**Product**
- A spare support tube for the ion source of an ion implanter.
- It joins two insulating bushings, carries the electrode, and screens the bushings from conductive deposits.
- Service teams remove it, scrub it wet and refit it.

**Business**
- 40 a year. Premium: reliability comes before price.
- Maker: a precision machine shop. No money for dies or patterns.

**Targets**
- At most 550 mm across, 185 mm long and 8 kg, for lifting by one person.
- Clear inside width below the electrode: 240 mm.
- Screen at least 60 mm of each bushing's inner wall.
- At least 25 cm² of pumping passage between the spaces inside the bushings.
- At least 50 cm² open around the electrode for source gas.
- 1e-5 mbar inside, 1 bar outside; helium leak below 1e-8 mbar l/s.
- Body and electrode at 80 kV.
- Axis level. The source's 300 N hangs on the upper bushing, 250 mm out from its seat. Electrode: 30 N.
- 20 to 100 °C; traces of boron trifluoride, phosphine and arsine. No blind holes on the vacuum side.

**Must fit** (diameters about the axis, angles from one radius)
- Upper bushing, filled epoxy or alumina: flat end 320 to 404 mm; eight 5/16 in inserts on 382 mm, from 0°; 1/4 in dowels on the same circle at 60° and 240°.
- Lower bushing, same materials: flat end 320 to 490 mm; eight clearance holes for 1/4-20 screws on 467 mm, from 22.5°; a 4 mm locating hole and radial slot on that circle, at 60° and 240°.
- The bushing seats may be up to 20 mm apart.
- Electrode, molybdenum: 240 mm across, seated 73 mm above the upper bushing's seat and facing down; four 8-32 screws on 224 mm, from 45°; 3/16 in dowels on the same circle at 60° and 240°.
- High-voltage lead: lug for a 6-32 screw, reached from the side at 270°.

## Design

**What the part has to carry**

The largest outside load is air. One bar over a seal of about 356 mm diameter gives 0.1 × π × 178² ≈ 10 kN, pressing the bushings together. The source adds 300 N across the axis and 300 × 0.25 = 75 Nm of moment. These are modest loads for a part this wide. Sealing, voltage, heat growth and cleaning will shape it more than strength.

**One flange between the bushings**

The bushing ends overlap between 320 and 404 mm diameter. A flat flange there passes the air load straight from one to the other. The common bearing area, less grooves and holes, is about 30,000 mm², so the pressure is only 0.33 MPa.

A tube welded to a plate would save metal, but welding softens the aluminium at the root and puts a seam in vacuum. A bolted tube adds a joint and more screws there. I make tube and flange in one piece.

Stainless steel in this shape would weigh about 6.9 × 8.0 / 2.7 = 20 kg, far over the limit. Aluminium 6061-T6 comes to 6.9 kg. It stays bare, because anodising holds water and would insulate the electrode's contact.

**Sixteen millimetres of flange**

The upper bushing has inserts, so its screws enter from below, where the lower bushing covers them. A 5/16 cap head of 7.94 mm and a 1.6 mm washer take 9.54 mm. A 10 mm counterbore sinks them by 0.46 mm. I leave 4 mm under the washer and add a 2 mm recess for the upper bushing, which makes 16 mm. The seats are then 14 mm apart, within the 20 mm allowed.

At 12 Nm each screw pulls about 12 / (0.2 × 0.00794) = 7.6 kN. Over the washer's 90 mm² that is 84 MPa, which 6061-T6 bears, as it yields at no less than 240 MPa.

The lower bushing's screws enter eight 1/4-20 holes with 9.6 mm of full thread, 1.5 diameters. The holes are blind, so no screw end shows on the exposed upper face. Their flat floors lie 14.5 mm deep and leave 1.5 mm. An ordinary drill point at that depth would just break through, so these holes need a flat drill and a bottoming tap.

The upper rim has a 12 mm radius to lower the electric field. It starts at 476 mm diameter, just outside the tapped holes, and sets the flange at 500 mm. At 270° a flat 2 mm deep and 9.6 mm high crosses the rim for the lead's lug. On the radius itself, the top of an 8 mm lug would stand 1.6 mm off the metal.

**Sealing against an insulator**

Metal seals need high, even clamping force, which suits neither epoxy nor eight screws. I use bought fluoroelastomer O-rings to ISO 3601: 345 × 5.3 above and 325 × 5.3 below. A groove 4 mm deep squeezes the cord by 1.3 / 5.3 = 25%, and the flat faces then stop the joint.

Two grooves at the same radius would leave 14 − 8 = 6 mm between their floors. Staggering them leaves 10 mm of flange behind each, save where a test channel crosses. All the flange's bolt and dowel holes lie outside the seals, in air.

Faces in contact would keep test helium from the rings. Two shallow channels in each face therefore lead to the air side of the seals. The upper pair opens at the recess wall, and slot-vented screws in two bolt holes feed the lower pair. The upper channels are 2 mm deep and cross those two holes, which leaves 2 mm under the washers there. Two more grooves of the same section, 408 and 443 mm inside, lie in the lower face and hold no vacuum.

**The tube as a screen, and its pumping holes**

The tube has a 276 mm bore and reaches 72 mm below the flange. Above, it reaches 80 mm past the bushing's seat, because the electrode needs 73 mm and its support another 7. The wall is 4.5 mm below and 5.5 mm above, with rounded lips.

Between the tube and the upper bushing's bore there is (320 − 287) / 2 = 16.5 mm. A few large holes, such as twelve of 19 mm, would not fit in that gap. I drill 36 holes of 11 mm on a 302 mm circle: 36 × 0.95 = 34 cm². A ball cutter breaks both mouths, since a sharp edge there could start an arc.

**Holding the electrode without closing the end**

A full inner ring would block the gas around the plate. Separate brackets would add joints to the electrical path. I leave an end wall in the turning and mill four windows through it. Four tabs remain: two wide ones for a screw and a dowel each, and two narrow ones for a screw.

The tabs are 7 mm thick, which gives 8-32 screws about 1.6 diameters of thread. If one narrow tab takes all 30 N while the plate is fitted, the stress at the seat step is 6 × 30 × 14 / (33 × 7²) ≈ 1.6 MPa. The screw and dowel holes go right through, so they trap nothing. Silver-plated screws guard against galling.

**Room to grow when hot**

Over 80 K, aluminium outgrows an alumina bushing by 16e-6 × 80 × 382 = 0.49 mm between the dowels. Two round holes would bind. Each dowel pair therefore gets one round hole and one radial slot with 0.75 mm of travel each way. A molybdenum electrode needs 18.6e-6 × 80 × 224 = 0.33 mm.

For the lower bushing I press in two bought stainless guide pins, 4 × 16 mm to ISO 2338. They seat on shoulders 10 mm deep and stand 6 mm proud. A 2.5 mm hole behind each lets air out and a punch in.

**Machining forty a year**

A die forging would waste less metal, but there is no money for dies. The part starts as a hollow billet in the stress-relieved temper, about 79 kg. It is rough-turned on both sides and held at 175 °C for four hours to settle.

Finish turning does the lower side and bore first, gripping over the still solid end wall. The upper side follows with the lower face on a vacuum chuck, so no jaws squeeze the thin tube. Milling takes two set-ups, one from each end. Window corners of 19 mm radius suit a stout cutter. The set-up from below also cuts the lead's flat and chamfers its lower edge by 1 mm; all the flat's edges are then rounded by hand, because of the 80 kV. The lead's 6-32 hole is drilled into the flat in a jig. Seal faces and seats stay as cut; the rest is polished.

**Putting it together**

The guide pins go in after cleaning. On the bench the electrode is screwed to the tabs first. Next come the upper O-ring and bushing, with eight screws tightened crosswise, because the lower bushing will hide their heads. The lower O-ring and bushing follow at 6 Nm. The stack then goes to the machine, where the lead is connected.

**Check against the brief**

- **Size and mass:** met, at 500 mm, 166 mm and 6.9 kg against 550 mm, 185 mm and 8 kg.
- **Clear width:** met. The bore is 276 mm, and the narrowest point below the electrode, at the root of its seat, is 249 mm; the need is 240 mm.
- **Screening:** met, at 72 and 80 mm for the 60 mm asked.
- **Pumping passage:** met, at 34 cm² for 25 cm².
- **Opening around the electrode:** met. Three quarters of the ring outside the plate is 0.75 × π × (13.75² − 12²) = 106 cm², or about 100 cm² less the corners, for 50 cm².
- **Loads:** met. The source puts 2 × 75 / (8 × 0.191) = 98 N on the worst upper screw, against 7.6 kN of preload. The worst lower screw sees about 85 N against 6 / (0.2 × 0.00635) = 4.7 kN. Across the axis, friction of 0.1 under the lower screws' preload holds 8 × 4.7 × 0.1 ≈ 3.8 kN against the source's 300 N. Carrying the moment between the screw circles bends the flange, 12 mm thick at its outer grooves, at about 6 × 0.65 N/mm × 42.5 / 12² ≈ 1.2 MPa. The air load and tab stresses are given above.
- **Heat growth:** met at the upper bushing's and electrode's dowels, and at the upper screws. With an alumina bushing the farthest of these screws move by up to 0.49 mm. Counterbores of 14.5 mm would leave the washers side play of only (8.3 − 7.9) / 2 + (14.5 − 14.3) / 2 = 0.3 mm, and 9 mm screw holes (9 − 7.94) / 2 = 0.53 mm, almost nothing for errors of position. The counterbores are therefore 15.5 mm, which gives 0.2 + 0.6 = 0.8 mm, and the holes 9.5 mm, which gives 0.78 mm. About 0.3 mm is left for errors of position. The lower bushing needs 16e-6 × 80 × 467 = 0.60 mm at its slot and farthest screws, so its screw holes must be at least 6.35 + 2 × 0.60 = 7.55 mm wide, and the electrode's 4.17 + 2 × 0.33 = 4.83 mm. These sizes aren't given: they must be measured, and the joints tested, before release.
- **No blind holes in vacuum:** met. The tapped holes in air are blind and must be blown dry after washing.
- **Fits:** met at room temperature for the upper bushing, the electrode and the lead. It isn't shown for the lower bushing: the guide pins are 4.004 to 4.012 mm thick, so its 4 mm hole and slot must be gauged first, and thinner pins chosen, with their seats reamed smaller to match, if these bind. The lead's hole lies 4.6 mm below the top of its flat and 5 mm above the chamfer, so a lug up to 8 mm across seats fully. The contact itself is to be tested. The model shows the flat's edges as milled, without the hand rounding.
- **Leak rate and vacuum:** to be tested.
- **Process gases:** to be tested on the bare aluminium and the O-rings.
- **80 kV:** to be tested. The lower rim edge has only a 0.5 mm chamfer, the lead's flat interrupts the rim's radius, and the two pin vents open on the upper face. The field at each of these must be worked out before release.
- **Cost:** not costed. No dies or patterns are needed, but over 70 kg of each billet becomes chips.

Three more compromises remain. The upper groove's corner is only 1.8 mm from the counterbores, and the stress there under preload is still to be worked out. A stripped 1/4-20 hole has no room for a thread insert: an 8 mm mouth would leave 0.8 mm to the outer groove. This stays open: that groove holds no vacuum, and must move inwards or go if the buyer agrees. The hole patterns also allow assembly half a turn out, and on the bench there is no lead to go by. The fitter must therefore note the lead's side of both bushings and the electrode before taking the stack apart, and refit the tube with its rim hole on that side.

design.py (build123d, millimetres) builds the pieces and their assembly, and ends with product, the parts list, where each made piece names the folder of its shop programs. Its other words: bodies: what moves as one, the first standing still; joins: how the copies of a body hold; order: each copy with the way it comes from, and how far; stands: false if it is held, hung or bolted down; mounted: what a wall, door or bench holds; part_of: the larger machine; yearly: how many are made in a year; spec: the ratings, loads, sizes and flows of such a product.

FILE: design.py
"""Bushing support tube of an ion source: a flange between two insulators, a shield tube, and tabs for an electrode."""
from build123d import *


# Tube
HEIGHT = 166
TUBE_R, SKIRT_R, BORE_R = 143.5, 142.5, 138
TOP_ROUND, LIP_ROUND, ROOT_FILLET = 3, 2, 5

# Flange
FLANGE_R, FLANGE_Z, FLANGE_T = 250, 72, 16
RIM_ROUND, RIM_CHAMFER = 12, 0.5
RECESS_R, RECESS_DEPTH, RECESS_LEAD = 202.5, 2, 1.5
COLLAR_R, COLLAR_SLOPE = 159, 3
FLANGE_TOP = FLANGE_Z + FLANGE_T
RECESS_Z = FLANGE_TOP - RECESS_DEPTH

# Face grooves, by their inner radii. The vacuum seals are ISO 3601 O-rings, 345 x 5.3 above and 325 x 5.3 below.
# The two outer grooves lie beyond the bolt holes and hold no vacuum
UPPER_GROOVE, LOWER_GROOVES = 174.5, (164.5, 204, 221.5)
GROOVE_W = 7
GROOVE_DEPTH, GROOVE_FILLET = 4, 0.5  # squeezes the cord by 25%
GROOVE_BREAK = 0.2  # keeps the edges from nicking the ring

# Pumping holes. A ball breaks their mouths, which lie on curved faces; its centres, by radius and height
PUMP_D, PUMP_R, PUMP_ANGLES = 11, 151, range(5, 360, 10)
BALL_D, UPPER_BALL = 16, (PUMP_R + 1, FLANGE_TOP + 5)
LOWER_BALL = (PUMP_R, FLANGE_Z - 5.4)

# Each pair of dowels takes a round hole and a radial slot, so that the aluminium is free to grow when hot
DOWEL_ANGLES = SLOT_ANGLE, HOLE_ANGLE = 60, 240
SLOT_TRAVEL, LEAD_IN = 1.5, 0.5

# Flange holes
BOLT_D, BOLT_R, BOLT_ANGLES = 9.5, 191, range(0, 360, 45)  # ASME B18.3 cap screws, 5/16, tightened to 12 Nm
HEAD_D, HEAD_DEPTH = 15.5, 10  # sinks the head and a NAS1149 washer, 14.3 x 1.6, free to shift when hot
DOWEL_D = 6.45  # slip fit on the bushing's ASME B18.8.2 dowels, 1/4
TAP_RUNOUT = 2  # pitches that a bottoming tap cuts beyond the full thread
MOUNT_D, MOUNT_PITCH, MOUNT_CORE, MOUNT_SINK = 6.35, 1.27, 5.1, 7.2  # 1/4-20 UNC, tightened to 6 Nm
MOUNT_R, MOUNT_ANGLES = 233.5, [a + 22.5 for a in BOLT_ANGLES]
MOUNT_THREAD, MOUNT_DEPTH = 10, 14.5  # full thread, and the flat floor
MOUNT_TAPPED = MOUNT_THREAD + TAP_RUNOUT * MOUNT_PITCH
PIN_D, PIN_HOLE, PIN_PROUD, PIN_CHAMFER = 4, 3.98, 6, 0.4  # ISO 2338 m6, pressed in 0.012 to 0.032 tight
PIN_LENGTH = 16
PIN_DEPTH, PIN_VENT = PIN_LENGTH - PIN_PROUD, 2.5
LEAD_D, LEAD_PITCH, LEAD_CORE, LEAD_SINK = 3.5, 0.794, 2.7, 5  # thread 6-32 UNC
LEAD_R, LEAD_Z, LEAD_BREAK = FLANGE_R - 2, FLANGE_Z + 6, 1  # the lug's flat, and the chamfer under it
LEAD_THREAD, LEAD_DEPTH = 8, 12  # full thread, and the blind end
LEAD_TAPPED = LEAD_THREAD + TAP_RUNOUT * LEAD_PITCH

# Leak-test channels, from radius to radius
CHANNEL_W, CHANNEL_ANGLES = 2.5, (0, 180)
CHANNEL_DEPTH = 2
UPPER_CHANNEL = (UPPER_GROOVE + GROOVE_W / 2, RECESS_R + RECESS_LEAD)
LOWER_CHANNEL = (LOWER_GROOVES[0] + GROOVE_W / 2, BOLT_R)

# Electrode tabs
TIP_R, WINDOW_R, WINDOW_FILLET = 103, 137.5, 19
SEAT_R, SEAT_FILLET = 126, 1.5
TAB_T, LEDGE_T = 7, 11
NARROW_ANGLES, NARROW_SPAN, NARROW_ROUND = (135, 315), 15, 5
WIDE_ANGLES, WIDE_SPAN, WIDE_ROUND = (52.5, 232.5), 30, 12
NARROW_BEVEL, BEVEL_OFFSET = 1.5, 3
WIDE_BEVEL = 0.5
SCREW_D, SCREW_PITCH, SCREW_CORE, SCREW_SINK = 4.17, 0.794, 3.4, 4.7  # 8-32 UNC, for silver-plated screws
SCREW_R, SCREW_ANGLES = 112, range(45, 360, 90)
TAB_DOWEL_D = 4.85  # slip fit on the electrode's ASME B18.8.2 dowels, 3/16
TAB_Z, LEDGE_Z = HEIGHT - TAB_T, HEIGHT - LEDGE_T

# With the axis level, the source hangs on the upper bushing
SOURCE_WEIGHT, SOURCE_OVERHANG = 300, 250  # N and mm


def ring(radius, angles, z=0):
    """Places on a circle about the axis."""
    return [Vector(radius, 0, z).rotate(Axis.Z, a) for a in angles]


def from_below(radius, angles, z=FLANGE_Z):
    """Places on a lower face, looking down."""
    return [Plane(p, z_dir=(0, 0, -1)) for p in ring(radius, angles, z)]


def turned_section():
    """Half of the turned section: x is the radius, y the height."""
    corners = [  # radius, height, rounding
        (BORE_R, 0, LIP_ROUND),
        (SKIRT_R, 0, LIP_ROUND),
        (SKIRT_R, FLANGE_Z, ROOT_FILLET),  # lower root
        (FLANGE_R - RIM_CHAMFER, FLANGE_Z, 0),
        (FLANGE_R, FLANGE_Z + RIM_CHAMFER, 0),
        (FLANGE_R, FLANGE_TOP, RIM_ROUND),
        (RECESS_R + RECESS_LEAD, FLANGE_TOP, 0),
        (RECESS_R, RECESS_Z, 0),
        (COLLAR_R, RECESS_Z, 0),
        (COLLAR_R - COLLAR_SLOPE, FLANGE_TOP, ROOT_FILLET),
        (TUBE_R, FLANGE_TOP, ROOT_FILLET),
        (TUBE_R, HEIGHT, TOP_ROUND),
        (TIP_R, HEIGHT, 0),
        (TIP_R, TAB_Z, 0),
        (SEAT_R, TAB_Z, SEAT_FILLET),
        (SEAT_R, LEDGE_Z, LIP_ROUND),
        (BORE_R, LEDGE_Z, ROOT_FILLET),
    ]
    with BuildSketch() as section:
        Polygon(*[(r, z) for r, z, _ in corners], align=None)
        for r, z, rounding in corners:
            if rounding:
                fillet(section.vertices().sort_by_distance((r, z, 0))[0], rounding)
    return section.face()


def seal_grooves():
    """Sections of the O-ring grooves, each centred on its face."""
    with BuildSketch() as grooves:
        with Locations(Pos(UPPER_GROOVE + GROOVE_W / 2, RECESS_Z) * Rot(Z=180),
                       *[Pos(r + GROOVE_W / 2, FLANGE_Z) for r in LOWER_GROOVES]):
            RectangleRounded(GROOVE_W, 2 * GROOVE_DEPTH, GROOVE_FILLET)
            Trapezoid(GROOVE_W + 6 * GROOVE_BREAK, 4 * GROOVE_BREAK, 45)
    return grooves.sketch


def window():
    """The opening in the end wall, which leaves two wide and two narrow tabs."""
    tabs = [(a, WIDE_SPAN, WIDE_ROUND) for a in WIDE_ANGLES] + [(a, NARROW_SPAN, NARROW_ROUND) for a in NARROW_ANGLES]
    with BuildSketch() as opening:
        Circle(WINDOW_R)
        for angle, span, rounding in tabs:
            flanks = (angle - span / 2, angle + span / 2)
            Polygon((0, 0), *ring(FLANGE_R, flanks), align=None, mode=Mode.SUBTRACT)
            Circle(TIP_R)
            for r, size in ((TIP_R, rounding), (WINDOW_R, WINDOW_FILLET)):
                fillet([opening.vertices().sort_by_distance(p)[0] for p in ring(r, flanks)], size)
    return opening.face()


def bevel_tracks():
    """Lines that run round the tabs, BEVEL_OFFSET off their edges, each with the size of its bevel."""
    edges = window().outer_wire().offset_2d(-BEVEL_OFFSET).edges().filter_by(lambda e: e.length > 1)
    return [(Wire(edges.sort_by_distance(tip)[:5]), size)
            for angles, size in ((NARROW_ANGLES, NARROW_BEVEL), (WIDE_ANGLES, WIDE_BEVEL))
            for tip in ring(TIP_R, angles)]


def make_support_tube():
    section, grooves = Plane.XZ * turned_section(), Plane.XZ * seal_grooves()
    opening = Pos(Z=HEIGHT) * window()
    bevels = [Pos(Z=TAB_Z) * Face(track.offset_2d(BEVEL_OFFSET + size)) for track, size in bevel_tracks()]
    with BuildPart() as tube:
        revolve(section, Axis.Z)
        revolve(grooves.faces(), Axis.Z, mode=Mode.SUBTRACT)

        # Tabs, with the electrode's screw holes
        extrude(opening, LEDGE_T + ROOT_FILLET, dir=(0, 0, -1), mode=Mode.SUBTRACT)
        fillet(tube.faces().sort_by(Axis.Z)[-1].inner_wires()[0].edges(), LIP_ROUND)
        for bevel in bevels:
            extrude(bevel, BEVEL_OFFSET, dir=(0, 0, 1), taper=45, mode=Mode.SUBTRACT)
        with Locations(from_below(SCREW_R, SCREW_ANGLES, TAB_Z)):
            CounterSinkHole(SCREW_D / 2, SCREW_SINK / 2, counter_sink_angle=90)

        # Dowel seats of the electrode and the upper bushing, with lead-ins on the mating faces
        for radius, size, z in ((SCREW_R, TAB_DOWEL_D, TAB_Z), (BOLT_R, DOWEL_D, RECESS_Z)):
            with BuildSketch(Plane.XY.offset(z)):
                with Locations(Rot(Z=HOLE_ANGLE) * Pos(radius, 0)):
                    Circle(size / 2)
                with Locations(Rot(Z=SLOT_ANGLE) * Pos(radius, 0)):
                    SlotCenterToCenter(SLOT_TRAVEL, size)
            extrude(amount=FLANGE_T, both=True, mode=Mode.SUBTRACT)
            chamfer(tube.edges(Select.LAST).filter_by_position(Axis.Z, z - LEAD_IN, z + LEAD_IN), LEAD_IN)

        # Upper bushing: cap screws and washers, sunk under the face that the lower bushing covers
        with Locations(from_below(BOLT_R, BOLT_ANGLES)):
            CounterBoreHole(BOLT_D / 2, HEAD_D / 2, HEAD_DEPTH)

        # Lower bushing: tapped holes, and pin seats with a shoulder to press to and a hole to vent and knock out by
        with Locations(from_below(MOUNT_R, MOUNT_ANGLES)):
            CounterSinkHole(MOUNT_D / 2, MOUNT_SINK / 2, MOUNT_TAPPED, 90)
            Hole(MOUNT_CORE / 2, MOUNT_DEPTH)
        with Locations(from_below(MOUNT_R, DOWEL_ANGLES)):
            CounterSinkHole(PIN_HOLE / 2, PIN_HOLE / 2 + LEAD_IN, PIN_DEPTH, 90)
            Hole(PIN_VENT / 2)

        # Leak test: helium enters at the recess wall and reaches the air side of both vacuum seals,
        # the lower one through two bolt holes, which take slot-vented screws
        for (start, end), z in ((UPPER_CHANNEL, RECESS_Z), (LOWER_CHANNEL, FLANGE_Z)):
            with BuildSketch(Plane.XY.offset(z)):
                with Locations([Rot(Z=a) * Pos((start + end) / 2, 0) for a in CHANNEL_ANGLES]):
                    SlotCenterToCenter(end - start, CHANNEL_W)
            extrude(amount=CHANNEL_DEPTH, both=True, mode=Mode.SUBTRACT)

        # Flat across the rim for the high-voltage lead's lug, and the lead's tapped hole
        with BuildSketch(Plane.YZ):
            Polygon(*[(-r, z) for r, z in (
                (LEAD_R, FLANGE_TOP),
                (LEAD_R, FLANGE_Z + LEAD_BREAK),
                (LEAD_R - 2 * LEAD_BREAK, FLANGE_Z - LEAD_BREAK),
                (FLANGE_R + LEAD_BREAK, FLANGE_Z - LEAD_BREAK),
                (FLANGE_R + LEAD_BREAK, FLANGE_TOP),
            )], align=None)
        extrude(amount=FLANGE_R, both=True, mode=Mode.SUBTRACT)
        with Locations(Plane((0, -LEAD_R, LEAD_Z), z_dir=(0, -1, 0))):
            CounterSinkHole(LEAD_D / 2, LEAD_SINK / 2, LEAD_TAPPED, 90)
            Hole(LEAD_CORE / 2, LEAD_DEPTH)

        # Pumping holes join the gaps between the tube and the two bushings; a sharp mouth would start arcs there
        with Locations(ring(PUMP_R, PUMP_ANGLES, FLANGE_TOP)):
            Hole(PUMP_D / 2)
        with Locations([Rot(Z=a) * Pos(r, 0, z) for r, z in (UPPER_BALL, LOWER_BALL) for a in PUMP_ANGLES]):
            Sphere(BALL_D / 2, mode=Mode.SUBTRACT)
    return tube.part


def make_guide_pin():
    with BuildPart() as pin:
        Cylinder(PIN_D / 2, PIN_LENGTH, align=(Align.CENTER, Align.CENTER, Align.MIN))
        chamfer(pin.edges().filter_by(GeomType.CIRCLE), PIN_CHAMFER)
    return pin.part


if __name__ == "__main__":
    support_tube, guide_pin = make_support_tube(), make_guide_pin()
    assembly = Compound(children=[
        Location((0, 0, 0)) * support_tube,  # Support tube-1
        *[Location(p) * guide_pin for p in ring(MOUNT_R, DOWEL_ANGLES, FLANGE_Z - PIN_PROUD)],  # Guide pin
    ])

TUBE, PINS = "Support tube-1", ["Guide pin-1", "Guide pin-2"]
product = {
    "name": "Ion source bushing support tube",
    "yearly": 40,
    "part_of": "ion implanter",
    "stands": False, "mounted": [TUBE],  # bolted between its bushings, with its axis level
    "pieces": {
        # Seal faces and seats stay as cut, the rest is polished; one finish
        "Support tube": {"folder": "support_tube", "material": "aluminium 6061-T6", "finish": "polished aluminium"},
        "Guide pin": {"bought": f"ISO2338 {PIN_D}x{PIN_LENGTH}", "material": "stainless steel 303",
                      "finish": "stainless steel"},  # grade A1, cold drawn to 210 to 280 HV
    },
    "bodies": {"frame": [TUBE, *PINS]},
    "joins": [[pin, TUBE, "press"] for pin in PINS],
    "order": [{"put": [TUBE]}, {"put": PINS, "from": [0, 0, -1], "travel": FLANGE_Z + PIN_LENGTH}],
    "spec": {
        "size": [2 * FLANGE_R, FLANGE_R + LEAD_R, HEIGHT],
        "grams": 6900,
        "mates": [
            [TUBE, f"PCD {2 * BOLT_R:g}", [0, 0, RECESS_Z], [0, 0, 1]],  # upper bushing
            [TUBE, f"PCD {2 * MOUNT_R:g}", [0, 0, FLANGE_Z], [0, 0, -1]],  # lower bushing
            [TUBE, f"PCD {2 * SCREW_R:g}", [0, 0, TAB_Z], [0, 0, -1]],  # electrode
            [TUBE, "1/4-20"],  # lower bushing's screws
            [TUBE, "6-32", [0, -LEAD_R, LEAD_Z], [0, -1, 0]],  # lead lug
        ],
        # Only the faces within the two inner seals see vacuum and gas
        "vacuum": [TUBE], "mbar": 1e-5, "wetted": [TUBE], "meets": ["BF3", "PH3", "AsH3"], "range_c": [20, 100],
        "loads": [
            {"on": TUBE, "newtons": 10000, "way": [0, 0, -1]},
            {"on": TUBE, "newtons": SOURCE_WEIGHT, "way": [0, 1, 0], "at": [0, BOLT_R, RECESS_Z]},
            *[{"on": TUBE, "newtons": round(SOURCE_WEIGHT * SOURCE_OVERHANG / (2 * BOLT_R)), "way": [0, 0, side],
               "at": [0, -side * BOLT_R, RECESS_Z]} for side in (1, -1)],  # the source's moment, on the bolt circle
            {"on": TUBE, "newtons": 30, "way": [0, 0, -1],
             "at": list(ring(SCREW_R, NARROW_ANGLES, TAB_Z)[0])},  # the electrode on one tab while it is fitted
        ],
    },
}
